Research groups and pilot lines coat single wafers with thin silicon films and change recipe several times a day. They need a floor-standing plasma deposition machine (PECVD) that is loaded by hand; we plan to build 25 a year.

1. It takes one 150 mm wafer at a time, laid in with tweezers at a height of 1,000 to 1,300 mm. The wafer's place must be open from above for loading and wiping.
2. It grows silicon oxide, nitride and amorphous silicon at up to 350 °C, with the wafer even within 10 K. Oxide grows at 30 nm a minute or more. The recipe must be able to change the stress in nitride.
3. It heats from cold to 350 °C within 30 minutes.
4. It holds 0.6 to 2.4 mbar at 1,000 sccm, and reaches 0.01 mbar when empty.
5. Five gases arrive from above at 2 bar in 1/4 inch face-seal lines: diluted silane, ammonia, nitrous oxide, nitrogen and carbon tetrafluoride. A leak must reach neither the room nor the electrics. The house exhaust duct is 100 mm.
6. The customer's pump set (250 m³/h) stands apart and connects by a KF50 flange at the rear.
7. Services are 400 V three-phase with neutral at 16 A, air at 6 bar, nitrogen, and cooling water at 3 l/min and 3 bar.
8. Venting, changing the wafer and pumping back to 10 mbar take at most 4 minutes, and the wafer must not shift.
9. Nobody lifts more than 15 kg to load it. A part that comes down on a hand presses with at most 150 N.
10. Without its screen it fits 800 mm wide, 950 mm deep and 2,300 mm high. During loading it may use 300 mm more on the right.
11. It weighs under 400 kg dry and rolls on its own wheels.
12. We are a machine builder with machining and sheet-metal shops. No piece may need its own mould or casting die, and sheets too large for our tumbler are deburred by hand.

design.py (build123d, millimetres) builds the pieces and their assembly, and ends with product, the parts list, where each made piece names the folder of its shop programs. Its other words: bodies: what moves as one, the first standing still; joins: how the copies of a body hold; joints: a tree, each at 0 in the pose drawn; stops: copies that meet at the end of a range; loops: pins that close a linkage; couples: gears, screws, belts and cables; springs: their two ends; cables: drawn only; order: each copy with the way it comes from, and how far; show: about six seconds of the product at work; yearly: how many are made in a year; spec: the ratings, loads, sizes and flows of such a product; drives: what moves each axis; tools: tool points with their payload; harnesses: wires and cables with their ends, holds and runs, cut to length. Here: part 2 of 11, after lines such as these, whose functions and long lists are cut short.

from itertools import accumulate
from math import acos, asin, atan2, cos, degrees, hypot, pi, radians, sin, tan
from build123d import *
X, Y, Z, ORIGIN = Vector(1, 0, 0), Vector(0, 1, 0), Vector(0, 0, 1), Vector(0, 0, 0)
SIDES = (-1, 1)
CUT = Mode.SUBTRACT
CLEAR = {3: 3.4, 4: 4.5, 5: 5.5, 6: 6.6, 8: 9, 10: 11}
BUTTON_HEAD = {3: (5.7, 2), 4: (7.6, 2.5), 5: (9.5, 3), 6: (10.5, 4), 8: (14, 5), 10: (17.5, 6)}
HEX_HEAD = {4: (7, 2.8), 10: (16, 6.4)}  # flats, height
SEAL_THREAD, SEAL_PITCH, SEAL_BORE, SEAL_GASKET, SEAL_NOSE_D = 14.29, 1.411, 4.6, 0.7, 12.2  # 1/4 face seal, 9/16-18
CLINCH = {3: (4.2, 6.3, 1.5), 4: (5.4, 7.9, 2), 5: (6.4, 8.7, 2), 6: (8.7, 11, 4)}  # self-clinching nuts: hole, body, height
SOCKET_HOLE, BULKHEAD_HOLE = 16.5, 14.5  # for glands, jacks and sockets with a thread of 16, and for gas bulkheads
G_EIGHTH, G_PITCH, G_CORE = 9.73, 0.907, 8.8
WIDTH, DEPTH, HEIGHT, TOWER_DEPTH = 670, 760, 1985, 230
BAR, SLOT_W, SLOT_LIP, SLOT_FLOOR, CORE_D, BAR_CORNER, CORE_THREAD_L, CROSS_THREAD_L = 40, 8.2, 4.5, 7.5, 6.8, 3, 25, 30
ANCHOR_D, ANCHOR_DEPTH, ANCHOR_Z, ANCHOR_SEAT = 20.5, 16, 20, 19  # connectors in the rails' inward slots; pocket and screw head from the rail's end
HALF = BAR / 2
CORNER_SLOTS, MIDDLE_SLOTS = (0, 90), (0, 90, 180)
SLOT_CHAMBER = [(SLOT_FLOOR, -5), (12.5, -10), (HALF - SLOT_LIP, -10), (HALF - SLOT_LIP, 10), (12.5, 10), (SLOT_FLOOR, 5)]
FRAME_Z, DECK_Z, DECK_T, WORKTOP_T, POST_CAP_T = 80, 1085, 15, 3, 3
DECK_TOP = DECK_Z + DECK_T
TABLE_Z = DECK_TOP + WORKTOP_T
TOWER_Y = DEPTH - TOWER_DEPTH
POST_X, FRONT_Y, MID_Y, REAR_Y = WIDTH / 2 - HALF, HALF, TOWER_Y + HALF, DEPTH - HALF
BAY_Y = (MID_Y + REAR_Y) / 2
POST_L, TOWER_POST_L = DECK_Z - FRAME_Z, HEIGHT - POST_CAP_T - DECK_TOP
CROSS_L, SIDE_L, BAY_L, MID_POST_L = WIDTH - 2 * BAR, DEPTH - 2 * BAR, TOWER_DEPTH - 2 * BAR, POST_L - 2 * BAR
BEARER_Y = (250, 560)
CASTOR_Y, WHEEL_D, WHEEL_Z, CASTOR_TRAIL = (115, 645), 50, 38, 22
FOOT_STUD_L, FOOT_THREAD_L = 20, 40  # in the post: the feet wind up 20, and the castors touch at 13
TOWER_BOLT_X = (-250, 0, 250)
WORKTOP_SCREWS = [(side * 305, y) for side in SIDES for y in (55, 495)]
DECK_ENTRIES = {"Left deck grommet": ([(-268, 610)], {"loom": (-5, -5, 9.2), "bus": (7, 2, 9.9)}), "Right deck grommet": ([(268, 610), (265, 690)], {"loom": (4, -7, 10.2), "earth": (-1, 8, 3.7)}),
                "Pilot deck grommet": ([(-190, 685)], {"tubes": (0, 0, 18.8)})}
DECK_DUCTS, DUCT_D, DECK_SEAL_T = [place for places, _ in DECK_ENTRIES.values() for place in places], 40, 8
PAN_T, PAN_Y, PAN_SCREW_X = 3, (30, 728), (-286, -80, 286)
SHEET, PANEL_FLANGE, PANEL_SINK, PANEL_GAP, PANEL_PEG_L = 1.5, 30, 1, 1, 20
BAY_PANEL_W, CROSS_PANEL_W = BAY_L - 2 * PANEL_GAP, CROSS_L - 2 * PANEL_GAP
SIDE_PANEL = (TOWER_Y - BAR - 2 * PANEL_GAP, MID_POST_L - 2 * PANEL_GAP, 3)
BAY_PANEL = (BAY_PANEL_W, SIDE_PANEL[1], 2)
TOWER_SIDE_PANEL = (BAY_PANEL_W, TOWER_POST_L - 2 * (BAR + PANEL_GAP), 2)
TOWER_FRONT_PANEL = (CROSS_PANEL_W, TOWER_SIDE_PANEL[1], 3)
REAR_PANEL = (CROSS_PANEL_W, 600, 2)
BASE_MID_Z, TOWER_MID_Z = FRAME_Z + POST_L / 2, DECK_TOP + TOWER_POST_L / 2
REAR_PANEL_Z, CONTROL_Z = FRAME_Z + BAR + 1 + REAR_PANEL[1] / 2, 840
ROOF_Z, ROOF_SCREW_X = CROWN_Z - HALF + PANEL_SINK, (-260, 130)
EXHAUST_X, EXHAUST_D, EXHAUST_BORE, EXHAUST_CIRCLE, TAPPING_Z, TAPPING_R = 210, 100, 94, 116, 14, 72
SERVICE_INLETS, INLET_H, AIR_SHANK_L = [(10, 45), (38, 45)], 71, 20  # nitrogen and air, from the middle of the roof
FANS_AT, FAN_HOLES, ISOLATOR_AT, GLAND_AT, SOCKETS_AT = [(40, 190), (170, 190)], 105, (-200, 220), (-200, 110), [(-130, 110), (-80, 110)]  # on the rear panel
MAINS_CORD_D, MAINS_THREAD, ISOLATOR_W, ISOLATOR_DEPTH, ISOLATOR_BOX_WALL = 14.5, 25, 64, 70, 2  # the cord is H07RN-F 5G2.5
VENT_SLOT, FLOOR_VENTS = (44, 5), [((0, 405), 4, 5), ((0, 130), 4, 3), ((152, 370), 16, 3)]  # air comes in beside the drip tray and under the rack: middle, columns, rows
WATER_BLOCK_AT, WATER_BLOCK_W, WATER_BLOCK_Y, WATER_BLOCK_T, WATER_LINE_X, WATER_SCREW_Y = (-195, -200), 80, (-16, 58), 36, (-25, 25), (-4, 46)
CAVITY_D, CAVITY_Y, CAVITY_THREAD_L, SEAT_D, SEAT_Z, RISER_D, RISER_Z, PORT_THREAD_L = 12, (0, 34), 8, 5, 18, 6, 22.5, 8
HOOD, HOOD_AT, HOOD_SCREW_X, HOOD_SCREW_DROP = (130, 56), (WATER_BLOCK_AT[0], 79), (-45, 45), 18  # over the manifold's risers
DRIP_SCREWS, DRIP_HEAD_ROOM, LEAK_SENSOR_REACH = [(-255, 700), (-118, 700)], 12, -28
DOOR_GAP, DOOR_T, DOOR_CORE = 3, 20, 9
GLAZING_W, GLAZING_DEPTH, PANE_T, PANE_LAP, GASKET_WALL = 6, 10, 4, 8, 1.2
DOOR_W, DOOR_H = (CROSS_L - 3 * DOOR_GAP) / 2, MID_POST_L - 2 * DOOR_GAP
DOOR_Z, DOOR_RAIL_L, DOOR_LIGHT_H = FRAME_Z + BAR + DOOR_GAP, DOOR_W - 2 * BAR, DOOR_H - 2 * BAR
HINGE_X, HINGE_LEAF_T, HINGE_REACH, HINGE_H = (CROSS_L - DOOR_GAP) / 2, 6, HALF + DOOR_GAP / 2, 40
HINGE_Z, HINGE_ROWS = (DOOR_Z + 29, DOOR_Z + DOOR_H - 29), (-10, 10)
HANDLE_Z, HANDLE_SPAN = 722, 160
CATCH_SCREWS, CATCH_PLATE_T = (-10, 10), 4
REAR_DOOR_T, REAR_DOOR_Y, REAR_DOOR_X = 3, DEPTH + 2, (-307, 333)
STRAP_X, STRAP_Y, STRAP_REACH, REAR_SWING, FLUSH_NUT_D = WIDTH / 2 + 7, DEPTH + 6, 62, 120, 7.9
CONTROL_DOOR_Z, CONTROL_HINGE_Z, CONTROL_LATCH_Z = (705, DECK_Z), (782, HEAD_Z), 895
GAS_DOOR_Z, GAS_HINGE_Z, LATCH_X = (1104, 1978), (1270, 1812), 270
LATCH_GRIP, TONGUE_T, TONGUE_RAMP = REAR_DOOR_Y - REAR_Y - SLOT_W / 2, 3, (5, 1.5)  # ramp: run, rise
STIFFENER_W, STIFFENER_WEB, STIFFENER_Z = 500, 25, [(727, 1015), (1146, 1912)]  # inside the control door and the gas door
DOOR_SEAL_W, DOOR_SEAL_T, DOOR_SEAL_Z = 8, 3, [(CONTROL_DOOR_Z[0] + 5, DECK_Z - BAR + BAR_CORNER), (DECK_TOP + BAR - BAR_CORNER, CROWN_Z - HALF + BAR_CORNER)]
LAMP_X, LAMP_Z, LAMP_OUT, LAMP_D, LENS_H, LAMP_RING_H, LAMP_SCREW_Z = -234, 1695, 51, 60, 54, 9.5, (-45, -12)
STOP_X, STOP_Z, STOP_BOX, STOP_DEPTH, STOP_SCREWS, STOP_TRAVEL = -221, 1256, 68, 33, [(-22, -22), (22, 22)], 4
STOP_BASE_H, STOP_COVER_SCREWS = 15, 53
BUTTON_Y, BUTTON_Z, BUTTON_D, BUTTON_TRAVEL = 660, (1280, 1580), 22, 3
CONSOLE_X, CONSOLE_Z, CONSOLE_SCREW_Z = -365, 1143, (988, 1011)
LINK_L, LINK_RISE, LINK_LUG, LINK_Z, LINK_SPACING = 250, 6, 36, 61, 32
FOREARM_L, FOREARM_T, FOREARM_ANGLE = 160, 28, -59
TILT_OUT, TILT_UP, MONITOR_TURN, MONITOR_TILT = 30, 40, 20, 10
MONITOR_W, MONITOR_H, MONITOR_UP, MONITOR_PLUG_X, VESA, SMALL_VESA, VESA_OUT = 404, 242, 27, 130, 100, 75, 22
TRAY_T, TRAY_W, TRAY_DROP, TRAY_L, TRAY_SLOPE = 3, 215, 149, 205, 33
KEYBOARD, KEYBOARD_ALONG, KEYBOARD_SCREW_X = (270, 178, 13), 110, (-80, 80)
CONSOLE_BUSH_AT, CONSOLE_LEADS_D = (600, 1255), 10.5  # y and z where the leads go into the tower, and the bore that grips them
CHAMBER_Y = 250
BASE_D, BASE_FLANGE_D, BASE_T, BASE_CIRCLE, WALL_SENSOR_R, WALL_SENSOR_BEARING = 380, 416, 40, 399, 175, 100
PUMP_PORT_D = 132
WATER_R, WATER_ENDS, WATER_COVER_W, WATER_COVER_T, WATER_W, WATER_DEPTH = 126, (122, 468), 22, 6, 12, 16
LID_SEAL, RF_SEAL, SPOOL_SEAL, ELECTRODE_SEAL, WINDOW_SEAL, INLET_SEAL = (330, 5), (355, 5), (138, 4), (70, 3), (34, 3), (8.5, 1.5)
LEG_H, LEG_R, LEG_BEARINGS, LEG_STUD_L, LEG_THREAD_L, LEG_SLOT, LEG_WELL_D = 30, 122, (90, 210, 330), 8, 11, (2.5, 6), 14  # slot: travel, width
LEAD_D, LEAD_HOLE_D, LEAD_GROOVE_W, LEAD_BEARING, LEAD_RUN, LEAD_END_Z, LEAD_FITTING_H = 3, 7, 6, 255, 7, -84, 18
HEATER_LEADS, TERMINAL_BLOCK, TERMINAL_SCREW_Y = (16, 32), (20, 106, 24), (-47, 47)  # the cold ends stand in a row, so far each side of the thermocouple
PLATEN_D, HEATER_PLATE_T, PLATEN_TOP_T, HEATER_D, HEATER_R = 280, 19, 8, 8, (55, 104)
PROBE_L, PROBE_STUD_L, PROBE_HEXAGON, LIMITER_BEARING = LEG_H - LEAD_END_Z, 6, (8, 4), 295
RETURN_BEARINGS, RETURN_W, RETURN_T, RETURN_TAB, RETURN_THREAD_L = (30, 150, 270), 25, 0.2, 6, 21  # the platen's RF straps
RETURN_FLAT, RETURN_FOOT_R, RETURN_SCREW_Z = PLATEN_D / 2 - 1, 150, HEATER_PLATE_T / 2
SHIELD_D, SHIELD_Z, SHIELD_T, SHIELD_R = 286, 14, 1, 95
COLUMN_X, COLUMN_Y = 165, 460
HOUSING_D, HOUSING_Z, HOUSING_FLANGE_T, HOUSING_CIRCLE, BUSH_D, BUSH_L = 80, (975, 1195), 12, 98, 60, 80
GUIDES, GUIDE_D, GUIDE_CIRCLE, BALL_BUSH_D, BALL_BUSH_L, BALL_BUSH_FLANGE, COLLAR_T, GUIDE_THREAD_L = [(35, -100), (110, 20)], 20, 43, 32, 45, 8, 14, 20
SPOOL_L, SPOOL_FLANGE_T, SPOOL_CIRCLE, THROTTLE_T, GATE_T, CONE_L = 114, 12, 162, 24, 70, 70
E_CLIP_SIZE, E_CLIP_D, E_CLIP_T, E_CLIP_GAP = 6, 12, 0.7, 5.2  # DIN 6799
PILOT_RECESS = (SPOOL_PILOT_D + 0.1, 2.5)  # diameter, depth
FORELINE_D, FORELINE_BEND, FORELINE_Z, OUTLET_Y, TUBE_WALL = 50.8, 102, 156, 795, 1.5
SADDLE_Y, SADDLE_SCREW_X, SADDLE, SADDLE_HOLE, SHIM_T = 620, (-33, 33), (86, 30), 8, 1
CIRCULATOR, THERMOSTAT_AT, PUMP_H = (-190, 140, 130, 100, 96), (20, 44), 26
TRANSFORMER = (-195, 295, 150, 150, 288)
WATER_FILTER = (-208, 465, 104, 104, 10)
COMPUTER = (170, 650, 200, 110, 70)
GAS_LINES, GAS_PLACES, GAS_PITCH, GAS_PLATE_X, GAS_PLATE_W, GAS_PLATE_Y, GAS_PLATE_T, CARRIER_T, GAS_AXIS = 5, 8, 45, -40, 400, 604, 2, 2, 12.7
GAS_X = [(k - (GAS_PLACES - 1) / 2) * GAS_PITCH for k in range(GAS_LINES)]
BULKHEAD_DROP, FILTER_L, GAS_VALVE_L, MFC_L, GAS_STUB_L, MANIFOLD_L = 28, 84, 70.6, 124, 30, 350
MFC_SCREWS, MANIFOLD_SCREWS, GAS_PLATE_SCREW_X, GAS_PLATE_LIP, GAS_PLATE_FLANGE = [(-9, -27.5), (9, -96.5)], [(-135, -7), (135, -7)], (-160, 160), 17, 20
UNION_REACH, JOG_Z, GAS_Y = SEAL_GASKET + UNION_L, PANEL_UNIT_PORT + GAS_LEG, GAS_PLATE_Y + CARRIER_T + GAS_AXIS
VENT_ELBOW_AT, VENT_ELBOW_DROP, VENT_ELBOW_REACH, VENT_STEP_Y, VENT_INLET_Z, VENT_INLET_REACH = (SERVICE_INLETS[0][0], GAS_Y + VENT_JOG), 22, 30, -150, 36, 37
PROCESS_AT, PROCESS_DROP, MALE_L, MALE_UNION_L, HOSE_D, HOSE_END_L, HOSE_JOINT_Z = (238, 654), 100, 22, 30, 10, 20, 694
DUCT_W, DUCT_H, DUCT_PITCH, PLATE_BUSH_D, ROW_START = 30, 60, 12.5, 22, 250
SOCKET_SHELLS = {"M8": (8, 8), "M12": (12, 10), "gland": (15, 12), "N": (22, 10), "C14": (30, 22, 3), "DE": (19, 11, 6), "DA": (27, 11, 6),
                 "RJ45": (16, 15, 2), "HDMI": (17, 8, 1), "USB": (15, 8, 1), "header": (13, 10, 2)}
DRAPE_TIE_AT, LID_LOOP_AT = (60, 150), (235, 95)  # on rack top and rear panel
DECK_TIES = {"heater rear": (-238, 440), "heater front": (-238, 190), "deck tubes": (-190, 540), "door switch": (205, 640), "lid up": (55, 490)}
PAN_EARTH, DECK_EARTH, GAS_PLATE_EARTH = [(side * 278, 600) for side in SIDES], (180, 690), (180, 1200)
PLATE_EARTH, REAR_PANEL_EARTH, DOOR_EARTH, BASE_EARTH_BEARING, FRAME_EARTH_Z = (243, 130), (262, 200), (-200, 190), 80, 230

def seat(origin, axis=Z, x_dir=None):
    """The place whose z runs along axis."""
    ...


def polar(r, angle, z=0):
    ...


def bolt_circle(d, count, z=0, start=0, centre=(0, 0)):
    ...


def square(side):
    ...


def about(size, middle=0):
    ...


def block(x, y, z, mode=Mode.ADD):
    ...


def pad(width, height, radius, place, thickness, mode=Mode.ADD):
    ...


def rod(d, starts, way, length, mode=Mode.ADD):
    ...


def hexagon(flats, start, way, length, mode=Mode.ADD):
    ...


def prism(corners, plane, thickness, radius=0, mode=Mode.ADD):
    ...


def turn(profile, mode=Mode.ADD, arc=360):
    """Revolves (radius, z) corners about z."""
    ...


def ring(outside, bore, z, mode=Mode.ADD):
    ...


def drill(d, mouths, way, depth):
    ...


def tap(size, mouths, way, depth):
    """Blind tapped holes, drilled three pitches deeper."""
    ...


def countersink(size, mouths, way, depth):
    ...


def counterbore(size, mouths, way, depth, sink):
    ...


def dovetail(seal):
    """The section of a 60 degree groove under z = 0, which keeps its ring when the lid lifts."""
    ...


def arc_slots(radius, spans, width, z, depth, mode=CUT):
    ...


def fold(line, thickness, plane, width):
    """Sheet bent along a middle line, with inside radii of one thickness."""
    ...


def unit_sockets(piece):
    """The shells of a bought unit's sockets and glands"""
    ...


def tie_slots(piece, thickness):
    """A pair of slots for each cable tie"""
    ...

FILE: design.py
def make_hex_screw(size, length):
    flats, high = HEX_HEAD[size]
    with BuildPart() as screw:
        rod(size, [ORIGIN], -Z, length)
        hexagon(flats, ORIGIN, Z, high)
    return screw.part


def make_set_screw(size, length):
    with BuildPart() as screw:
        rod(size, [ORIGIN], -Z, length)
        hexagon(size / 2, ORIGIN, -Z, 0.4 * length, CUT)
    return screw.part


def make_vented_screw(screw):
    """Drilled through, so that no air stays under its tip."""
    with BuildPart() as vented:
        add(screw)
        Hole(0.5)
    return vented.part


def make_pin(d, length):
    with BuildPart() as pin:
        rod(d, [ORIGIN], Z, length)
        chamfer(pin.edges().filter_by(GeomType.CIRCLE), d / 10)
    return pin.part


def make_e_clip():
    with BuildPart() as clip:
        ring(E_CLIP_D, E_CLIP_SIZE, (0, E_CLIP_T))
        block((0, E_CLIP_D), about(E_CLIP_GAP), (0, E_CLIP_T), CUT)
    return clip.part


def make_nut(size, flats, height):
    with BuildPart() as nut:
        hexagon(flats, ORIGIN, Z, height)
        drill(size, [ORIGIN], Z, height)
    return nut.part


def make_ring_nut(size, outside, height):
    with BuildPart() as nut:
        turn([(size / 2, 0), (outside / 2, 0), (outside / 2, height - 2), (outside / 2 - 3.5, height), (size / 2, height)])
        with PolarLocations(outside / 2, 4):
            Box(4, 5, 2 * height, mode=CUT)
    return nut.part


def make_sleeve(outside, bore, length):
    with BuildPart() as sleeve:
        ring(outside, bore, (0, length))
    return sleeve.part


def make_o_ring(bore, cord):
    with BuildPart() as seal:
        Torus((bore + cord) / 2, cord / 2)
    return seal.part


def make_hammer_nut():
    """Drops into a slot that runs along x and turns across it; z = 0 is the profile's face."""
    with BuildPart() as nut:
        rod(16, [-SLOT_LIP * Z], -Z, 4.5)
        block(about(7.8), about(20), about(30), Mode.INTERSECT)
        rod(7.6, [-SLOT_LIP * Z], Z, 3)
        drill(5, [ORIGIN], -Z, 10)
    return nut.part


def make_gland():
    r = MAINS_THREAD / 2
    with BuildPart() as gland:
        turn([(0, -10), (r, -10), (r, 0), (12, 0), (12, 8), (15, 8), (15, 24), (11, 30), (0, 30)])
        hexagon(30, ORIGIN, Z, 5)
        Hole(MAINS_CORD_D / 2)
    return gland.part


def make_cable_bush(d, wall, sheet):
    """Its barb springs out behind the sheet."""
    r, back = d / 2, -sheet - 0.2
    with BuildPart() as bush:
        turn([(r - wall, 2), (r + 4, 2), (r + 4, 0), (r, 0), (r, back), (r + 0.4, back), (r - 0.3, back - 2.5), (r - wall, back - 2.5)])
    return bush.part


# ---------------------------------------------------------------- Frame

def profile_section(slots=CORNER_SLOTS):
    """Clean-room profile 40 x 40, slot 8: only the inward slots are open."""
    with BuildSketch() as section:
        RectangleRounded(BAR, BAR, BAR_CORNER)
        Circle(CORE_D / 2, mode=CUT)
        with PolarLocations(0, 4):
            Polygon(*SLOT_CHAMBER, align=None, mode=CUT)
        with Locations(*square(29)):
            Circle(2.5, mode=CUT)
        with Locations(*[Rot(0, 0, angle) * Pos(HALF - SLOT_LIP / 2, 0) for angle in slots]):
            Rectangle(SLOT_LIP + 1, SLOT_W, mode=CUT)
    return section.sketch


def corner_post(length, hinge_way=None, hinges=(), threads=(CORE_THREAD_L, CORE_THREAD_L)):
    """The core is tapped at both ends, for a foot, a deck screw or an eye bolt; the hinge screws bite in skin and core."""
    extrude(profile_section(), length)
    tap(10, [ORIGIN], Z, threads[0])
    tap(10, [length * Z], -Z, threads[1])
    if hinges:
        drill(5, [(z + row) * Z - HALF * hinge_way for z in hinges for row in HINGE_ROWS], hinge_way, CROSS_THREAD_L)


def make_front_post():
    with BuildPart() as post:
        corner_post(POST_L, Y, [z - FRAME_Z for z in HINGE_Z], (FOOT_THREAD_L, FOOT_THREAD_L))  # the right one stands upside down
    return post.part


def make_rear_post():
    with BuildPart() as post:
        corner_post(POST_L, threads=(FOOT_THREAD_L, CORE_THREAD_L))
    return post.part


def make_rear_hinge_post():
    with BuildPart() as post:
        corner_post(POST_L, X, [z - FRAME_Z for z in CONTROL_HINGE_Z], (FOOT_THREAD_L, CORE_THREAD_L))
    return post.part


def make_tower_post():
    with BuildPart() as post:
        corner_post(TOWER_POST_L)
    return post.part


def make_tower_hinge_post():
    with BuildPart() as post:
        corner_post(TOWER_POST_L, Y, [z - DECK_TOP for z in GAS_HINGE_Z])
    return post.part


def frame_rail(length, slots=CORNER_SLOTS):
    """Near each end the slot that faces +x is drilled out for an anchor"""
    extrude(profile_section(slots), length)
    for z in (ANCHOR_Z, length - ANCHOR_Z):
        drill(ANCHOR_D, [(HALF, 0, z)], -X, ANCHOR_DEPTH)
        with Locations(seat((HALF - ANCHOR_DEPTH, 0, z), -X)):  # the drill's point
            Cone(ANCHOR_D / 2, 0, 0.3 * ANCHOR_D, align=(Align.CENTER, Align.CENTER, Align.MIN), mode=CUT)


def make_middle_post():
    with BuildPart() as post:
        frame_rail(MID_POST_L, MIDDLE_SLOTS)
    return post.part


def make_console_post():
    with BuildPart() as post:
        frame_rail(MID_POST_L, MIDDLE_SLOTS)
        drill(8, [(0, -HALF, z - FRAME_Z - BAR) for z in CONSOLE_SCREW_Z], Y, CROSS_THREAD_L)
    return post.part


def make_cross_rail():
    with BuildPart() as rail:
        frame_rail(CROSS_L)
    return rail.part


def make_sill():
    with BuildPart() as sill:
        frame_rail(SIDE_L)
        drill(8, [(-HALF, 0, y - BAR) for y in CASTOR_Y], X, CROSS_THREAD_L)
    return sill.part


def make_top_rail():
    with BuildPart() as rail:
        frame_rail(SIDE_L)
    return rail.part


def make_tower_sill():
    """Bolted down to the deck through its core; x is upright."""
    with BuildPart() as sill:
        frame_rail(CROSS_L)
        counterbore(6, [(HALF, 0, CROSS_L / 2 + x) for x in TOWER_BOLT_X], -X, BAR, SLOT_LIP)
    return sill.part


def make_tower_rail():
    with BuildPart() as rail:
        frame_rail(BAY_L)
    return rail.part


def make_rail_anchor():
    """Its screw runs along the slot to the rail's end, z = 0; x points out of the slot."""
    with BuildPart() as anchor:
        rod(ANCHOR_D, [(-ANCHOR_DEPTH / 2, 0, ANCHOR_Z)], X, ANCHOR_DEPTH)
        drill(8.4, [ORIGIN], Z, ANCHOR_SEAT)
        drill(BUTTON_HEAD[8][0] + 0.4, [ANCHOR_SEAT * Z], Z, ANCHOR_D)
    return anchor.part


def make_rail_nut():
    """Slides in from the end of a slot that runs along x; z = 0 is the profile's face."""
    with BuildPart() as nut:
        prism([(-7, -SLOT_LIP), (-7, -8), (-4.5, -10.5), (4.5, -10.5), (7, -8), (7, -SLOT_LIP)], Plane.YZ.offset(-11), 22)
        block(about(22), about(7.8), (-SLOT_LIP, -1))
        drill(8, [ORIGIN], -Z, 11)
    return nut.part


def make_post_cap():
    with BuildPart() as cap:
        pad(BAR, BAR, BAR_CORNER, Pos(), POST_CAP_T)
        rod(5.08, [(x, y, 0) for x, y in square(29)], -Z, 8)
    return cap.part


def make_levelling_foot():
    with BuildPart() as foot:
        turn([(0, 0), (19, 0), (19, 4), (8, 17), (5, 17), (5, FRAME_Z + FOOT_STUD_L), (0, FRAME_Z + FOOT_STUD_L)])
        hexagon(13, 17 * Z, Z, 7)
    return foot.part


def make_castor_stem():
    with BuildPart() as stem:
        turn([(0, -13), (8, -13), (8, -11.1), (5, -11.1), (5, -3.9), (18, -3.9), (18, 0), (4, 0), (4, 25), (0, 25)])
    return stem.part


def make_castor_fork():
    axle = WHEEL_Z - FRAME_Z
    with BuildPart() as fork:
        turn([(5.05, -11), (21, -11), (21, -5), (18, -4), (5.05, -4)])
        for x in (-12, 10):
            prism([(-18, -9), (-CASTOR_TRAIL - 8, axle - 7), (-CASTOR_TRAIL + 7, axle - 7), (16, -16), (16, -9)], Plane.YZ.offset(x), 2)
        prism([(14, -11), (44, -16), (44, -13), (14, -8)], Plane.YZ.offset(-9), 18)  # brake pedal
        rod(6, [(-14, -CASTOR_TRAIL, axle)], X, 28)
    return fork.part


def make_castor_wheel():
    with BuildPart() as wheel:
        Cylinder(WHEEL_D / 2, 19.6)
        fillet(wheel.edges().filter_by(GeomType.CIRCLE), 4)
        Hole(3.05)
    return wheel.part


def tray_screw_points():
    """Through the feet of the units that stand in the drip tray, and through its rear end."""
    return [*(hole for unit in (CIRCULATOR, TRANSFORMER, WATER_FILTER) for hole in foot_holes(unit)), *DRIP_SCREWS]


def pan_nut_points():
    return [*tray_screw_points(), *foot_holes(COMPUTER), *PAN_EARTH]

def make_floor_pan():
    with BuildPart() as pan:
        block(about(CROSS_L - 2), PAN_Y, (0, PAN_T))
        drill(CLEAR[5], [(x, y) for y in BEARER_Y for x in PAN_SCREW_X], Z, PAN_T)
        drill(CLEAR[6], rack_corners(), Z, PAN_T)
        drill(CLINCH[5][0], pan_nut_points(), Z, PAN_T)
        drill(CLINCH[6][0], [(x, SADDLE_Y) for x in SADDLE_SCREW_X], Z, PAN_T)
        with BuildSketch():
            for middle, columns, rows in FLOOR_VENTS:
                with Locations(middle):
                    with GridLocations(2 * VENT_SLOT[1], VENT_SLOT[0] + 8, columns, rows):
                        SlotOverall(*VENT_SLOT, rotation=90)
        extrude(amount=PAN_T, mode=CUT)
        tie_slots("Floor pan", PAN_T)
    return pan.part


def make_deck():
    """Carries chamber, hoist and tower."""
    with BuildPart() as deck:
        pad(WIDTH, DEPTH, BAR_CORNER, Pos(0, DEPTH / 2), DECK_T)
        drill(BASE_D + 0.4, [(0, CHAMBER_Y)], Z, DECK_T)
        drill(HOUSING_D + 0.1, [(COLUMN_X, COLUMN_Y)], Z, DECK_T)
        drill(DUCT_D, DECK_DUCTS, Z, DECK_T)
        drill(BULKHEAD_HOLE, [VENT_ELBOW_AT, PROCESS_AT], Z, DECK_T)
        drill(8, bolt_circle(BASE_CIRCLE, 8, 0, 22.5, (0, CHAMBER_Y)), Z, DECK_T)
        drill(8, bolt_circle(HOUSING_CIRCLE, 4, 0, 0, (COLUMN_X, COLUMN_Y)), Z, DECK_T)
        drill(6, [(x, y) for x in TOWER_BOLT_X for y in (MID_Y, REAR_Y)], Z, DECK_T)
        drill(5, [(GAS_PLATE_X + x, GAS_PLATE_Y + GAS_PLATE_LIP) for x in GAS_PLATE_SCREW_X] + [DECK_EARTH, *DECK_TIES.values()], Z, DECK_T)
        tap(3, [(x, y, DECK_T) for x, y in WORKTOP_SCREWS], -Z, 9)
        countersink(10, [(x, y, DECK_T) for x, y in deck_screw_points()], -Z, DECK_T)
    return deck.part


def deck_screw_points():
    """Four into the posts, two into the hoist's guide rods."""
    return [(side * POST_X, y) for y in (FRONT_Y, REAR_Y) for side in SIDES] + [(COLUMN_X + x, COLUMN_Y + y) for x, y in GUIDES]


def make_deck_grommet(name):
    """It is split, so that no plug has to pass it; its gel closes round each lead, and seals the gas box from the switchgear under it"""
    with BuildPart() as grommet:
        add(make_cable_bush(DUCT_D, 3, DECK_T))
        rod(DUCT_D, [2 * Z], -Z, DECK_SEAL_T)
        for x, y, d in DECK_ENTRIES[name][1].values():
            drill(d, [(x, y, 2)], -Z, DECK_SEAL_T)
    return grommet.part


def make_worktop():
    with BuildPart() as top:
        pad(WIDTH, TOWER_Y - 1, BAR_CORNER, Pos(0, (TOWER_Y - 1) / 2), WORKTOP_T)
        drill(BASE_D + 1, [(0, CHAMBER_Y)], Z, WORKTOP_T)
        drill(HOUSING_D + 1, [(COLUMN_X, COLUMN_Y)], Z, WORKTOP_T)
        countersink(3, [(x, y, WORKTOP_T) for x, y in WORKTOP_SCREWS], -Z, WORKTOP_T)
    return top.part


# ---------------------------------------------------------------- Panels

def tray(width, height):
    """A sheet with its outer face on z = 0 and four flanges folded up; the corners are relieved."""
    for plane, across, along in ((Plane.XZ, width, height), (Plane.YZ, height, width)):
        edge = (across - SHEET) / 2
        fold([(-edge, PANEL_FLANGE), (-edge, SHEET / 2), (edge, SHEET / 2), (edge, PANEL_FLANGE)], SHEET, plane, along - 4 * SHEET - 1)


def panel_fixings(panel):
    """Where the upright flanges meet the posts' slots: z out of the slot, x along it."""
    width, height, rows = panel
    span = height - 120
    return [seat((side * (width / 2 + PANEL_GAP), span * (k / (rows - 1) - 0.5), HALF - PANEL_SINK), -side * X, Y) for side in SIDES for k in range(rows)]


def panel_tray(panel):
    tray(*panel[:2])
    with Locations(*panel_fixings(panel)):
        Cylinder(CLEAR[5] / 2, 4 * SHEET, mode=CUT)


def flange_stud(panel):
    """The earth stud stands in the lower flange, where it doesn't mark the face."""
    return seat((0, -panel[1] / 2, HALF - PANEL_SINK), Y, Z)


def make_shim():
    """Pushed in round a screw, as thick as the gap turns out: beside a panel in its opening, and under the saddle until that meets the foreline as it hangs"""
    with BuildPart() as shim:
        block((-7, 16), about(14), (0, SHIM_T))
        block((-7, 0), about(CLEAR[6]), (0, SHIM_T), CUT)
        Hole(CLEAR[6] / 2)
    return shim.part


def make_side_panel():
    """Hooks over three pegs at the rear; with the three screws just behind the door undone, it swings out and comes off."""
    with BuildPart() as panel:
        panel_tray(SIDE_PANEL)
        drill(5, [flange_stud(SIDE_PANEL).position], Y, SHEET)
    return panel.part


def make_bay_panel():
    with BuildPart() as panel:
        panel_tray(BAY_PANEL)
        drill(5, [flange_stud(BAY_PANEL).position], Y, SHEET)
    return panel.part


def make_tower_side_panel():
    with BuildPart() as panel:
        panel_tray(TOWER_SIDE_PANEL)
        drill(BUTTON_D + 0.3, [(BAY_Y - BUTTON_Y, z - TOWER_MID_Z) for z in BUTTON_Z], Z, SHEET)
    return panel.part


def make_console_panel():
    with BuildPart() as panel:
        panel_tray(TOWER_SIDE_PANEL)
        drill(PLATE_BUSH_D, [Vector(CONSOLE_BUSH_AT) - Vector(BAY_Y, TOWER_MID_Z)], Z, SHEET)
    return panel.part


def tower_front_screws():
    """Lamp and stop button, as seen from inside the tower."""
    return [(-LAMP_X, LAMP_Z + z - TOWER_MID_Z) for z in LAMP_SCREW_Z] + [(-STOP_X - x, STOP_Z + z - TOWER_MID_Z) for x, z in STOP_SCREWS]


def make_tower_front_panel():
    with BuildPart() as panel:
        panel_tray(TOWER_FRONT_PANEL)
        drill(CLEAR[5], tower_front_screws(), Z, SHEET)
        drill(SOCKET_SHELLS["M12"][0] + 1, [(-LAMP_X, LAMP_Z + sum(LAMP_SCREW_Z) / 2 - TOWER_MID_Z), (-STOP_X, STOP_Z - TOWER_MID_Z)], Z, SHEET)
        for x in TOWER_BOLT_X:
            pad(16, 40, 4, seat((x, -TOWER_FRONT_PANEL[1] / 2, PANEL_FLANGE), Y, X), SHEET, CUT)
    return panel.part


def rear_panel_screws():
    """Four for each fan, four for the isolator, two for the water manifold, two for its hood."""
    return [*(Vector(centre) + Vector(corner) for centre, side in (*((fan, FAN_HOLES) for fan in FANS_AT), (ISOLATOR_AT, 48)) for corner in square(side)), *(Vector(WATER_BLOCK_AT) + y * Y for y in WATER_SCREW_Y),
            *(Vector(HOOD_AT) + Vector(x, -HOOD_SCREW_DROP) for x in HOOD_SCREW_X)]


def make_rear_panel():
    """Takes all services of the base"""
    with BuildPart() as panel:
        panel_tray(REAR_PANEL)
        drill(80, [(0, FORELINE_Z - REAR_PANEL_Z)], Z, SHEET)
        block(about(80), (-REAR_PANEL[1] / 2, FORELINE_Z - REAR_PANEL_Z), (0, PANEL_FLANGE), CUT)
        drill(42, [ISOLATOR_AT], Z, SHEET)
        drill(MAINS_THREAD + 0.5, [GLAND_AT], Z, SHEET)
        drill(SOCKET_HOLE, SOCKETS_AT, Z, SHEET)
        drill(22, [Vector(WATER_BLOCK_AT) + x * X for x in WATER_LINE_X], Z, SHEET)
        drill(CLEAR[4], rear_panel_screws(), Z, SHEET)
        drill(5, [REAR_PANEL_EARTH], Z, SHEET)
        drill(CLINCH[5][0], [LID_LOOP_AT], Z, SHEET)
        with BuildSketch():
            with Locations(FANS_AT):
                with GridLocations(VENT_SLOT[0] + 4, VENT_SLOT[1] + 2.5, 2, 12):
                    SlotOverall(*VENT_SLOT)
        extrude(amount=SHEET, mode=CUT)
    return panel.part


def roof_fixings():
    return [seat((x, side * BAY_L / 2, HALF - PANEL_SINK), -side * Y, X) for side in SIDES for x in ROOF_SCREW_X]


def make_roof():
    """A sunk tray, so that the gas inlets and the exhaust collar stay under the tower's rim"""
    with BuildPart() as roof:
        tray(CROSS_PANEL_W, BAY_PANEL_W)
        with Locations(*roof_fixings()):
            Cylinder(CLEAR[5] / 2, 4 * SHEET, mode=CUT)
        drill(BULKHEAD_HOLE, [(GAS_PLATE_X + x, GAS_Y - BAY_Y) for x in GAS_X] + SERVICE_INLETS, Z, SHEET)
        drill(CLEAR[5], [(GAS_PLATE_X + x, GAS_PLATE_Y - GAS_PLATE_LIP - BAY_Y) for x in GAS_PLATE_SCREW_X], Z, SHEET)
        drill(EXHAUST_BORE, [(EXHAUST_X, 0)], Z, SHEET)
        drill(8.5, [(EXHAUST_X - TAPPING_R, 0)], Z, SHEET)
        drill(CLEAR[4], bolt_circle(EXHAUST_CIRCLE, 4, 0, 45, (EXHAUST_X, 0)), Z, SHEET)
    return roof.part


def make_exhaust_collar():
    """Takes a 100 duct; the tapping in its wall gives the exhaust switch the duct's suction."""
    flange, spigot = EXHAUST_CIRCLE / 2 + 6, EXHAUST_D / 2
    with BuildPart() as collar:
        turn([(EXHAUST_BORE / 2, 0), (flange, 0), (flange, 7.5), (flange - 0.5, 8), (spigot, 8), (spigot, 37), (spigot - 1, 38), (EXHAUST_BORE / 2, 38)])
        drill(4, bolt_circle(EXHAUST_CIRCLE, 4, 0, 45), Z, 8)
        drill(5, [TAPPING_Z * Z], -X, spigot)
    return collar.part


def make_hose_elbow():
    """M5 stud along z; its leg reaches down through the roof, along -x."""
    knee, leg = TAPPING_R - EXHAUST_D / 2, TAPPING_Z + 8
    with BuildPart() as elbow:
        rod(5, [ORIGIN], -Z, 4)
        hexagon(8, ORIGIN, Z, knee + 5)
        rod(7, [knee * Z], -X, leg)
        drill(2.5, [-4 * Z], Z, knee + 6)
        drill(2, [knee * Z], -X, leg)
    return elbow.part


def roof_elbow(shank):
    """The part of a service inlet that stands on the roof, with its elbow for 1/4 tube."""
    hexagon(19, ORIGIN, Z, 7)
    rod(9, [7 * Z], Z, 56)
    block(about(13), about(13), (63, 79))
    hexagon(14, (0, 6.5, INLET_H), Y, 13)
    drill(SEAL_BORE, [-shank * Z], Z, shank + INLET_H + 3)
    drill(SEAL_BORE - 0.6, [INLET_H * Z], Y, 20)


def make_nitrogen_inlet():
    shank = SHEET + BULKHEAD_DROP
    with BuildPart() as inlet:
        face_seal_nose(-shank * Z, Z, shank)
        roof_elbow(shank)
    return inlet.part


def make_air_inlet():
    with BuildPart() as inlet:
        rod(14, [ORIGIN], -Z, AIR_SHANK_L)
        roof_elbow(AIR_SHANK_L)
    return inlet.part


# ---------------------------------------------------------------- Doors

def door_section():
    """Door profile 40 x 20: a screw port toward the outer edge (-x), a glazing groove in the inner one."""
    with BuildSketch() as section:
        RectangleRounded(BAR, DOOR_T, 2)
        with Locations((DOOR_CORE - HALF, 0)):
            Circle(2.5, mode=CUT)
        with Locations((1, 0)):
            RectangleRounded(12, 10, 1, mode=CUT)
        with Locations((HALF, 0)):
            Rectangle(2 * GLAZING_DEPTH, GLAZING_W, mode=CUT)
    return section.sketch


def door_stile():
    extrude(door_section(), DOOR_H)
    countersink(6, [(-HALF, 0, z) for z in (DOOR_CORE, DOOR_H - DOOR_CORE)], X, BAR)


def make_hinge_stile():
    with BuildPart() as stile:
        door_stile()
        drill(5, [(0, -DOOR_T / 2, z + row - DOOR_Z) for z in HINGE_Z for row in HINGE_ROWS], Y, DOOR_T / 2)
    return stile.part


def make_handle_stile():
    with BuildPart() as stile:
        door_stile()
        drill(CLEAR[6], [(0, -DOOR_T / 2, z) for z in about(HANDLE_SPAN, HANDLE_Z - DOOR_Z)], Y, DOOR_T)
    return stile.part

def make_door_rail():
    """The threads in its back take the catch plate on the upper rail, and the earth lug on the lower one"""
    with BuildPart() as rail:
        extrude(door_section(), DOOR_RAIL_L)
        drill(6, [(DOOR_CORE - HALF, 0, 0)], Z, 18)
        drill(6, [(DOOR_CORE - HALF, 0, DOOR_RAIL_L)], -Z, 18)
        drill(5, [(DOOR_CORE - HALF, DOOR_T / 2, DOOR_RAIL_L / 2 + z) for z in CATCH_SCREWS], -Y, DOOR_T / 2)
    return rail.part


def make_door_pane():
    with BuildPart() as pane:
        pad(DOOR_RAIL_L + 2 * PANE_LAP, DOOR_LIGHT_H + 2 * PANE_LAP, 2, Pos(), PANE_T)
    return pane.part


def make_glazing_gasket():
    """One length of rubber channel round the pane's edge; the groove squeezes its walls."""
    thickness = about(PANE_T + 2 * GASKET_WALL, PANE_T / 2)
    with BuildPart() as gasket:
        block(about(DOOR_RAIL_L + 2 * GLAZING_DEPTH), about(DOOR_LIGHT_H + 2 * GLAZING_DEPTH), thickness)
        block(about(DOOR_RAIL_L), about(DOOR_LIGHT_H), thickness, CUT)
        block(about(DOOR_RAIL_L + 2 * PANE_LAP), about(DOOR_LIGHT_H + 2 * PANE_LAP), (0, PANE_T), CUT)
    return gasket.part


def make_door_handle():
    """A bow handle that stands out along z."""
    outer, inner, high = HANDLE_SPAN / 2 + 10, HANDLE_SPAN / 2 - 6, 52
    with BuildPart() as handle:
        with BuildSketch(Plane.XZ) as bow:
            Polygon((-outer, 0), (-inner, 0), (-inner, high - 14), (inner, high - 14), (inner, 0), (outer, 0), (outer, high), (-outer, high), align=None)
            levels = bow.vertices().group_by(Axis.Y)
            fillet(levels[2], 26)
            fillet(bow.vertices().filter_by_position(Axis.Y, high - 14, high - 14), 14)
        extrude(amount=11, both=True)
        fillet([edge for face in handle.faces().filter_by(Axis.Y) for edge in face.edges() if edge.center().Z > 1], 4)
        drill(6, [x * X for x in about(HANDLE_SPAN)], Z, 14)
    return handle.part


def hinge_knuckle(d, fixed):
    """The fixed leaf has the two outer knuckles and the pin, the moving leaf the middle one."""
    if fixed:
        rod(d, [-HINGE_H / 2 * Z], Z, HINGE_H)
        drill(d + 0.6, [-10 * Z], Z, 20)
        rod(5, [-10 * Z], Z, 20)
    else:
        drill(d + 0.6, [-HINGE_H / 2 * Z, 9.9 * Z], Z, HINGE_H / 2 - 9.9)
        rod(d, [-9.9 * Z], Z, 19.8)
        drill(5.1, [-10 * Z], Z, 20)


def make_hinge_leaf(fixed):
    side = -1 if fixed else 1
    with BuildPart() as leaf:
        pad(30, HINGE_H, 3, seat((15 * side, 0, 0), Y, X), HINGE_LEAF_T)
        hinge_knuckle(11, fixed)
        countersink(5, [(side * HINGE_REACH, 0, z) for z in HINGE_ROWS], Y, HINGE_LEAF_T)
    return leaf.part


def make_door_catch():
    """Screwed behind the top rail; its magnet and contact reach forward under it to the plate on the door."""
    with BuildPart() as catch:
        block(about(36), (-10, 40), (0, 3))
        block(about(36), (24, 40), (DOOR_T + CATCH_PLATE_T - BAR, 0))
        drill(CLEAR[5], [x * X for x in CATCH_SCREWS], Z, 3)
    return catch.part


def make_catch_plate():
    with BuildPart() as plate:
        pad(36, 16, 2, Pos(), CATCH_PLATE_T)
        countersink(5, [(x, 0, CATCH_PLATE_T) for x in CATCH_SCREWS], -Z, CATCH_PLATE_T)
    return plate.part


def make_door_switch():
    with BuildPart() as switch:
        block(about(40), (-10, REAR_DOOR_Y - REAR_Y), (0, 3))
        block(about(40), (7, REAR_DOOR_Y - REAR_Y), (3, 20))
        drill(CLEAR[5], [x * X for x in CATCH_SCREWS], Z, 3)
    return switch.part


def make_strap_hinge_base():
    with BuildPart() as base:
        block((0, 34), (DEPTH - STRAP_Y, -0.5), about(HINGE_H))
        hinge_knuckle(13, True)
        countersink(5, [(STRAP_X - POST_X, -0.5, z) for z in HINGE_ROWS], -Y, STRAP_Y - DEPTH)
    return base.part


def make_hinge_strap():
    door_face = REAR_DOOR_Y + REAR_DOOR_T - STRAP_Y
    with BuildPart() as strap:
        block((0, STRAP_REACH), (0, 4), about(HINGE_H))
        block(about(32, STRAP_REACH), (door_face, 4), about(HINGE_H))
        hinge_knuckle(13, False)
        countersink(5, [(STRAP_REACH, 4, z) for z in HINGE_ROWS], -Y, 4 - door_face)
        drill(12, [(STRAP_X - POST_X, 4, z) for z in HINGE_ROWS], -Y, 4)  # over the screws of the base
    return strap.part


def rear_door(hand, heights, hinges, latch_z):
    """A flat door with y from its lower edge; hand = 1 is hinged on the left."""
    low, high = heights
    pad(REAR_DOOR_X[1] - REAR_DOOR_X[0], high - low, 4, Pos(hand * sum(REAR_DOOR_X) / 2, (high - low) / 2), REAR_DOOR_T)
    drill(FLUSH_NUT_D, [(hand * (STRAP_REACH - STRAP_X), z + row - low) for z in hinges for row in HINGE_ROWS], Z, REAR_DOOR_T)
    drill(5, [(hand * DOOR_EARTH[0], DOOR_EARTH[1])], Z, REAR_DOOR_T)
    drill(16.5, [(hand * LATCH_X, latch_z - low)], Z, REAR_DOOR_T)
    with BuildSketch() as vents:
        with Locations((0, 90)):
            with GridLocations(70, 12, 5, 4):
                SlotOverall(60, 5)
    extrude(vents.sketch, REAR_DOOR_T, mode=CUT)


def make_control_door():
    with BuildPart() as door:
        rear_door(1, CONTROL_DOOR_Z, CONTROL_HINGE_Z, CONTROL_LATCH_Z)
    return door.part


def make_gas_door():
    with BuildPart() as door:
        rear_door(-1, GAS_DOOR_Z, GAS_HINGE_Z, TOWER_MID_Z)
    return door.part


def door_stiffener(low, high):
    """A folded frame, stitch-welded inside the door, which keeps it flat on its seal."""
    tray(STIFFENER_W, high - low)
    pad(STIFFENER_W - 2 * STIFFENER_WEB, high - low - 2 * STIFFENER_WEB, 10, Pos(), SHEET, CUT)


def make_control_door_frame():
    with BuildPart() as frame:
        door_stiffener(*STIFFENER_Z[0])
    return frame.part


def make_gas_door_frame():
    with BuildPart() as frame:
        door_stiffener(*STIFFENER_Z[1])
    return frame.part


def make_door_seal(low, high, all_round):
    """Foam strip that meets the posts and the upper rail, and in the tower the sill too."""
    width = CROSS_L + 2 * BAR_CORNER
    with BuildPart() as seal:
        block(about(width + 2 * DOOR_SEAL_W), (-DOOR_SEAL_W if all_round else 0, high - low + DOOR_SEAL_W), (0, DOOR_SEAL_T))
        block(about(width), (0, high - low), (0, DOOR_SEAL_T), CUT)
    return seal.part


def make_latch_housing():
    with BuildPart() as housing:
        ring(24, 10.1, (0.4 - LATCH_GRIP, 0))
        ring(16, 10.1, (0, 12))
    return housing.part


def make_latch_cam():
    """The tongue turns into the post's slot, and its ramped edge draws the door onto the seal."""
    with BuildPart() as cam:
        pad(43, 18, 6, Pos(12.5, 0, -LATCH_GRIP), -TONGUE_T)
        bearing_face = cam.faces().sort_by(Axis.Z)[-1]
        chamfer(bearing_face.edges(), *TONGUE_RAMP, reference=bearing_face)
        rod(10, [-(LATCH_GRIP + TONGUE_T) * Z], Z, TONGUE_T + LATCH_GRIP + 12.1)
        rod(14, [12.1 * Z], Z, 2)
        block(about(8), about(8), (14, 20))
    return cam.part


# ---------------------------------------------------------------- Lamp, stop button, console

def make_lamp_base():
    """Wall bracket and socket; the origin is on the lamp's axis, under the lowest lens."""
    with BuildPart() as base:
        prism([(LAMP_OUT, -2), (0, -2), (-18, -22), (LAMP_OUT - 8, -58), (LAMP_OUT, -58)], Plane.YZ.offset(-23), 46)
        pad(46, 116, 22, seat(LAMP_OUT * Y, -Y, X), 2 * LAMP_OUT, Mode.INTERSECT)
        rod(LAMP_D + 1, [ORIGIN], -Z, 22)
        drill(5, [(0, LAMP_OUT, z) for z in LAMP_SCREW_Z], -Y, 12)
        unit_sockets("Lamp base")
    return base.part


def make_lamp_lens():
    with BuildPart() as lens:
        ring(LAMP_D, LAMP_D - 5, (0, LENS_H))
        rod(LAMP_D - 5, [ORIGIN], Z, 3)
        hexagon(22, 3 * Z, Z, LENS_H - 10)  # carrier of the LEDs
    return lens.part


def make_lamp_cap():
    with BuildPart() as cap:
        rod(LAMP_D + 1, [ORIGIN], Z, 41)
        fillet(cap.edges().sort_by(Axis.Z)[-1], 5)
        drill(LAMP_D - 5, [ORIGIN], Z, 34)
    return cap.part


def make_stop_box():
    with BuildPart() as box:
        pad(STOP_BOX, STOP_BOX, 6, Pos(), STOP_BASE_H)
        drill(5, STOP_SCREWS, Z, 12)
        drill(3, [(x, y, STOP_BASE_H) for x, y in square(STOP_COVER_SCREWS)], -Z, 7)
        unit_sockets("Stop box")
    return box.part


def make_stop_cover():
    with BuildPart() as cover:
        pad(STOP_BOX, STOP_BOX, 6, Pos(0, 0, STOP_BASE_H), STOP_DEPTH - STOP_BASE_H)
        fillet(cover.edges().group_by(Axis.Z)[-1], 2)
        rod(29, [STOP_DEPTH * Z], Z, 8)
        drill(20.1, [(STOP_DEPTH + 8) * Z], -Z, 24)
        drill(7, [(x, y, STOP_DEPTH) for x, y in square(STOP_COVER_SCREWS)], -Z, 3)
        drill(3, [(x, y, STOP_DEPTH) for x, y in square(STOP_COVER_SCREWS)], -Z, STOP_DEPTH)
    return cover.part


def make_stop_button():
    with BuildPart() as button:
        turn([(0, -20), (10, -20), (10, 0), (18, 0), (18, 9), (16, 15), (0, 16)])
    return button.part


def make_hoist_button_body():
    """The shroud keeps an elbow from working it"""
    with BuildPart() as body:
        turn([(0, -34), (10, -34), (10, -12), (BUTTON_D / 2, -12), (BUTTON_D / 2, 0), (15, 0), (15, 10), (14, 11), (11.1, 11), (11.1, 2), (0, 2)])
        drill(8.1, [2 * Z], -Z, 16)
    return body.part


def make_hoist_button():
    with BuildPart() as button:
        rod(22, [(2 + BUTTON_TRAVEL) * Z], Z, 5)
        fillet(button.edges().sort_by(Axis.Z)[-1], 1)
        rod(8, [(2 + BUTTON_TRAVEL) * Z], -Z, 15)
    return button.part


def make_console_bracket():
    """Wall plate and pivot post of the monitor arm; the origin is on the post's shoulder."""
    wall = -WIDTH / 2 - CONSOLE_X
    with BuildPart() as bracket:
        block((wall - 8, wall), about(56), (-141, -71))
        rod(56, [(wall, 0, -141)], -X, 8)
        block((0, wall), about(44), (-83, -71))
        turn([(0, -83), (22, -83), (22, -71), (18, -71), (18, 0), (10, 0), (10, 55), (0, 55)])
        countersink(8, [(wall - 8, 0, z - CONSOLE_Z) for z in CONSOLE_SCREW_Z], X, 8)
    return bracket.part


def link_lug(side, top):
    """The web and the two pins that carry the parallel links."""
    pad(LINK_LUG - 4, LINK_SPACING + 20, 9, seat((side * (LINK_LUG + 24) / 2, -8, top - LINK_SPACING / 2), Y, X), 16)
    rod(8, [(side * LINK_LUG, -16, top)], Y, 32)
    rod(8, [(side * LINK_LUG, -13, top - LINK_SPACING)], Y, 26)


def make_console_shoulder():
    with BuildPart() as shoulder:
        rod(42, [ORIGIN], Z, 82)
        link_lug(1, LINK_Z)
        drill(20.1, [ORIGIN], Z, 56)
    return shoulder.part


def forked_link(depth, width):
    with BuildSketch(Plane.XZ) as side:
        with Locations((LINK_L / 2, 0)):
            SlotCenterToCenter(LINK_L, depth)
    extrude(side.sketch, width / 2, both=True)
    for x in (0, LINK_L):
        block(about(72, x), about(16.2), about(depth), CUT)
    drill(8.1, [(x, -width / 2, 0) for x in (0, LINK_L)], Y, width)


def make_console_upper_link():
    """Its skirts cover the lower link and the gas spring."""
    with BuildPart() as link:
        forked_link(20, 32)
        for y in (-16, 13.5):
            prism([(0, -8), (12, -36), (LINK_L - 18, -36), (LINK_L, -8)], Plane.XZ.offset(y), 2.5)
        arm_saddles("Console upper link")
    return link.part


def make_console_lower_link():
    with BuildPart() as link:
        forked_link(18, 26)
    return link.part


def make_console_elbow():
    with BuildPart() as elbow:
        rod(38, [ORIGIN], -Z, LINK_SPACING + 14)
        link_lug(-1, -10)
        rod(16, [ORIGIN], Z, 22)
    return elbow.part


def make_console_forearm():
    with BuildPart() as forearm:
        with BuildSketch():
            with Locations((FOREARM_L / 2, 0)):
                SlotCenterToCenter(FOREARM_L, 37)
        extrude(amount=FOREARM_T)
        fillet(forearm.edges().group_by(Axis.Z)[-1], 2)
        drill(16.1, [ORIGIN], Z, 23)
        rod(14, [(FOREARM_L, 0, FOREARM_T)], Z, 24)
        arm_saddles("Console forearm")
    return forearm.part


def make_console_head():
    with BuildPart() as head:
        rod(30, [ORIGIN], Z, TILT_UP + 15)
        pad(TILT_OUT + 2, 24, 11, seat((-10, -TILT_OUT / 2 - 11, TILT_UP), X, Y), 20)
        rod(8, [(-18, -TILT_OUT, TILT_UP)], X, 36)
        drill(14.1, [ORIGIN], Z, 25)
    return head.part


def make_console_plate():
    """VESA 100 and 75 plate; the origin is on the tilt axis."""
    with BuildPart() as plate:
        pad(115, 115, 6, seat(-VESA_OUT * Y, Y, X), 3)
        block(about(56), (3 - VESA_OUT, 7 - VESA_OUT), about(115))
        for x in (-18, 10.1):
            pad(32, 26, 10, seat((x, -5, 0), X, Y), 7.9)
        drill(8.1, [-18 * X], X, 36)
        drill(CLEAR[4], [(x, -VESA_OUT, z) for x, z in square(VESA) + square(SMALL_VESA)], Y, 3)
    return plate.part


def keyboard_seat():
    """The middle of the keyboard on the tray's slope."""
    return Pos(0, -VESA_OUT - TRAY_T / 2, -TRAY_DROP) * Rot(TRAY_SLOPE, 0, 0) * Pos(0, -KEYBOARD_ALONG, TRAY_T / 2)


def make_keyboard_tray():
    """Hangs between the VESA 100 plate and the monitor."""
    knee = Vector(-VESA_OUT - TRAY_T / 2, -TRAY_DROP)
    toe = knee - polar(TRAY_L, TRAY_SLOPE)
    with BuildPart() as holder:
        fold([(knee.X, 60), knee, toe, toe + polar(16, TRAY_SLOPE + 90)], TRAY_T, Plane.YZ, TRAY_W)
        drill(CLEAR[4], [(x, -VESA_OUT, z) for x, z in square(VESA)], -Y, TRAY_T)
        with Locations(*[keyboard_seat() * Pos(x, 0) for x in KEYBOARD_SCREW_X]):
            Cylinder(CLEAR[4] / 2, 3 * TRAY_T, mode=CUT)
    return holder.part


def make_monitor():
    """The origin is the middle of the VESA 100 face; the screen looks along z."""
    with BuildPart() as monitor:
        pad(300, 140, 10, Pos(0, 5), 28)
        pad(MONITOR_W, MONITOR_H, 6, Pos(0, MONITOR_UP, 28), 14)
        block(about(MONITOR_W - 32), about(MONITOR_H - 32, MONITOR_UP + 3), (38, 42), CUT)
        block(about(MONITOR_W - 25), about(MONITOR_H - 25, MONITOR_UP + 3), (38, 40.3), CUT)  # behind the bezel's lip
        drill(4, square(VESA), Z, 10)
        with Locations((0, 66)):
            with GridLocations(8, 0, 32, 1):
                Box(3, 10, 4, mode=CUT)
        rod(5, [(MONITOR_W / 2 - 25 - 12 * k, MONITOR_UP - MONITOR_H / 2 + 9, 42) for k in range(4)], Z, 1)
        unit_sockets("Monitor")
    return monitor.part


def make_monitor_screen():
    with BuildPart() as screen:
        block(about(MONITOR_W - 28), about(MONITOR_H - 28), (0, 2))
    return screen.part


def make_keyboard():
    width, depth, high = KEYBOARD
    with BuildPart() as keyboard:
        pad(width, depth, 6, Pos(), high)
        with Locations((0, 29, high + 1.5)):
            with GridLocations(18, 18, 14, 6):
                Box(15, 15, 3)
        block(about(66), (-70, -32), (high - 1, high), CUT)  # touch pad
        for x in (-17, 17):
            block(about(32, x), (-83, -73), (high, high + 1))
        drill(4, [x * X for x in KEYBOARD_SCREW_X], Z, 10)
    return keyboard.part


# ---------------------------------------------------------------- Chamber base and platen

def heater_gap(radius, offset):
    """Half the angle over which a ring is open."""
    return degrees(asin((offset + LEAD_RUN) / radius))


def heater_knee(radius, offset):
    """The x at which a cold end, running on from its ring's end, reaches its place in the row."""
    gap = radians(heater_gap(radius, offset))
    return (offset * sin(gap) - radius) / cos(gap)


LEAD_X, TO_LEADS = heater_knee(HEATER_R[1], HEATER_LEADS[1]), Rot(0, 0, LEAD_BEARING - 180)
COLD_END_Y = [side * offset for offset in HEATER_LEADS for side in SIDES]

def lead_points(z, offsets=(0, *COLD_END_Y), x=LEAD_X):
    """The control thermocouple, then the four cold ends."""
    return [(TO_LEADS * Pos(x, y, z)).position for y in offsets]


def probe_points(z):
    """The control thermocouple, then the limiter's, which lies under the outer heater."""
    return [polar(-LEAD_X, bearing, z) for bearing in (LEAD_BEARING, LIMITER_BEARING)]


def sheath_points(z):
    return lead_points(z) + probe_points(z)[1:]


def return_points(radius, z):
    return [polar(radius, bearing, z) for bearing in RETURN_BEARINGS]


def leg_points(z, radius=LEG_R):
    return [polar(radius, bearing, z) for bearing in LEG_BEARINGS]


def make_chamber_base():
    """The heaters' cold ends and both thermocouples pass through between pump port and water channel, just behind the front doors."""
    step = DECK_Z - TABLE_Z
    with BuildPart() as base:
        turn([(0, -BASE_T), (BASE_FLANGE_D / 2, -BASE_T), (BASE_FLANGE_D / 2, step), (BASE_D / 2, step), (BASE_D / 2, -0.5), (BASE_D / 2 - 0.5, 0), (0, 0)])
        turn(dovetail(LID_SEAL), CUT)
        turn(dovetail(RF_SEAL), CUT)
        drill(PUMP_PORT_D, [ORIGIN], -Z, BASE_T)
        drill(PILOT_RECESS[0], [-BASE_T * Z], Z, PILOT_RECESS[1])
        arc_slots(WATER_R, [WATER_ENDS], WATER_COVER_W, -BASE_T, WATER_COVER_T)
        arc_slots(WATER_R, [WATER_ENDS], WATER_W, -BASE_T, WATER_DEPTH)
        drill(LEAD_HOLE_D, sheath_points(-BASE_T), Z, BASE_T)
        drill(8, sheath_points(-BASE_T), Z, PORT_THREAD_L)
        drill(CLEAR[8], bolt_circle(BASE_CIRCLE, 8, -BASE_T, 22.5), Z, BASE_T)
        tap(6, [*bolt_circle(SPOOL_CIRCLE, 6, -BASE_T, 45), polar(WALL_SENSOR_R, WALL_SENSOR_BEARING, -BASE_T)], Z, 12)
        tap(5, [polar(WALL_SENSOR_R, BASE_EARTH_BEARING, -BASE_T), *lead_points(-BASE_T, TERMINAL_SCREW_Y)], Z, 12)
        tap(5, leg_points(0), -Z, LEG_STUD_L + 2)
        tap(4, leg_points(0, SHIELD_R), -Z, 12)
        tap(5, return_points(RETURN_FOOT_R, 0), -Z, RETURN_THREAD_L)
    return base.part


def make_water_cover():
    """Welded flush over the water channel; both ends are tapped G1/8."""
    with BuildPart() as cover:
        arc_slots(WATER_R, [WATER_ENDS], WATER_COVER_W - 0.2, 0, WATER_COVER_T, Mode.ADD)
        drill(G_EIGHTH, [polar(WATER_R, angle) for angle in WATER_ENDS], Z, WATER_COVER_T)
    return cover.part


def make_water_fitting():
    with BuildPart() as fitting:
        rod(G_EIGHTH, [ORIGIN], -Z, 5.5)
        hexagon(14, ORIGIN, Z, 6)
        rod(14, [6 * Z], Z, 12)
        drill(6, [18 * Z], -Z, 24)
    return fitting.part
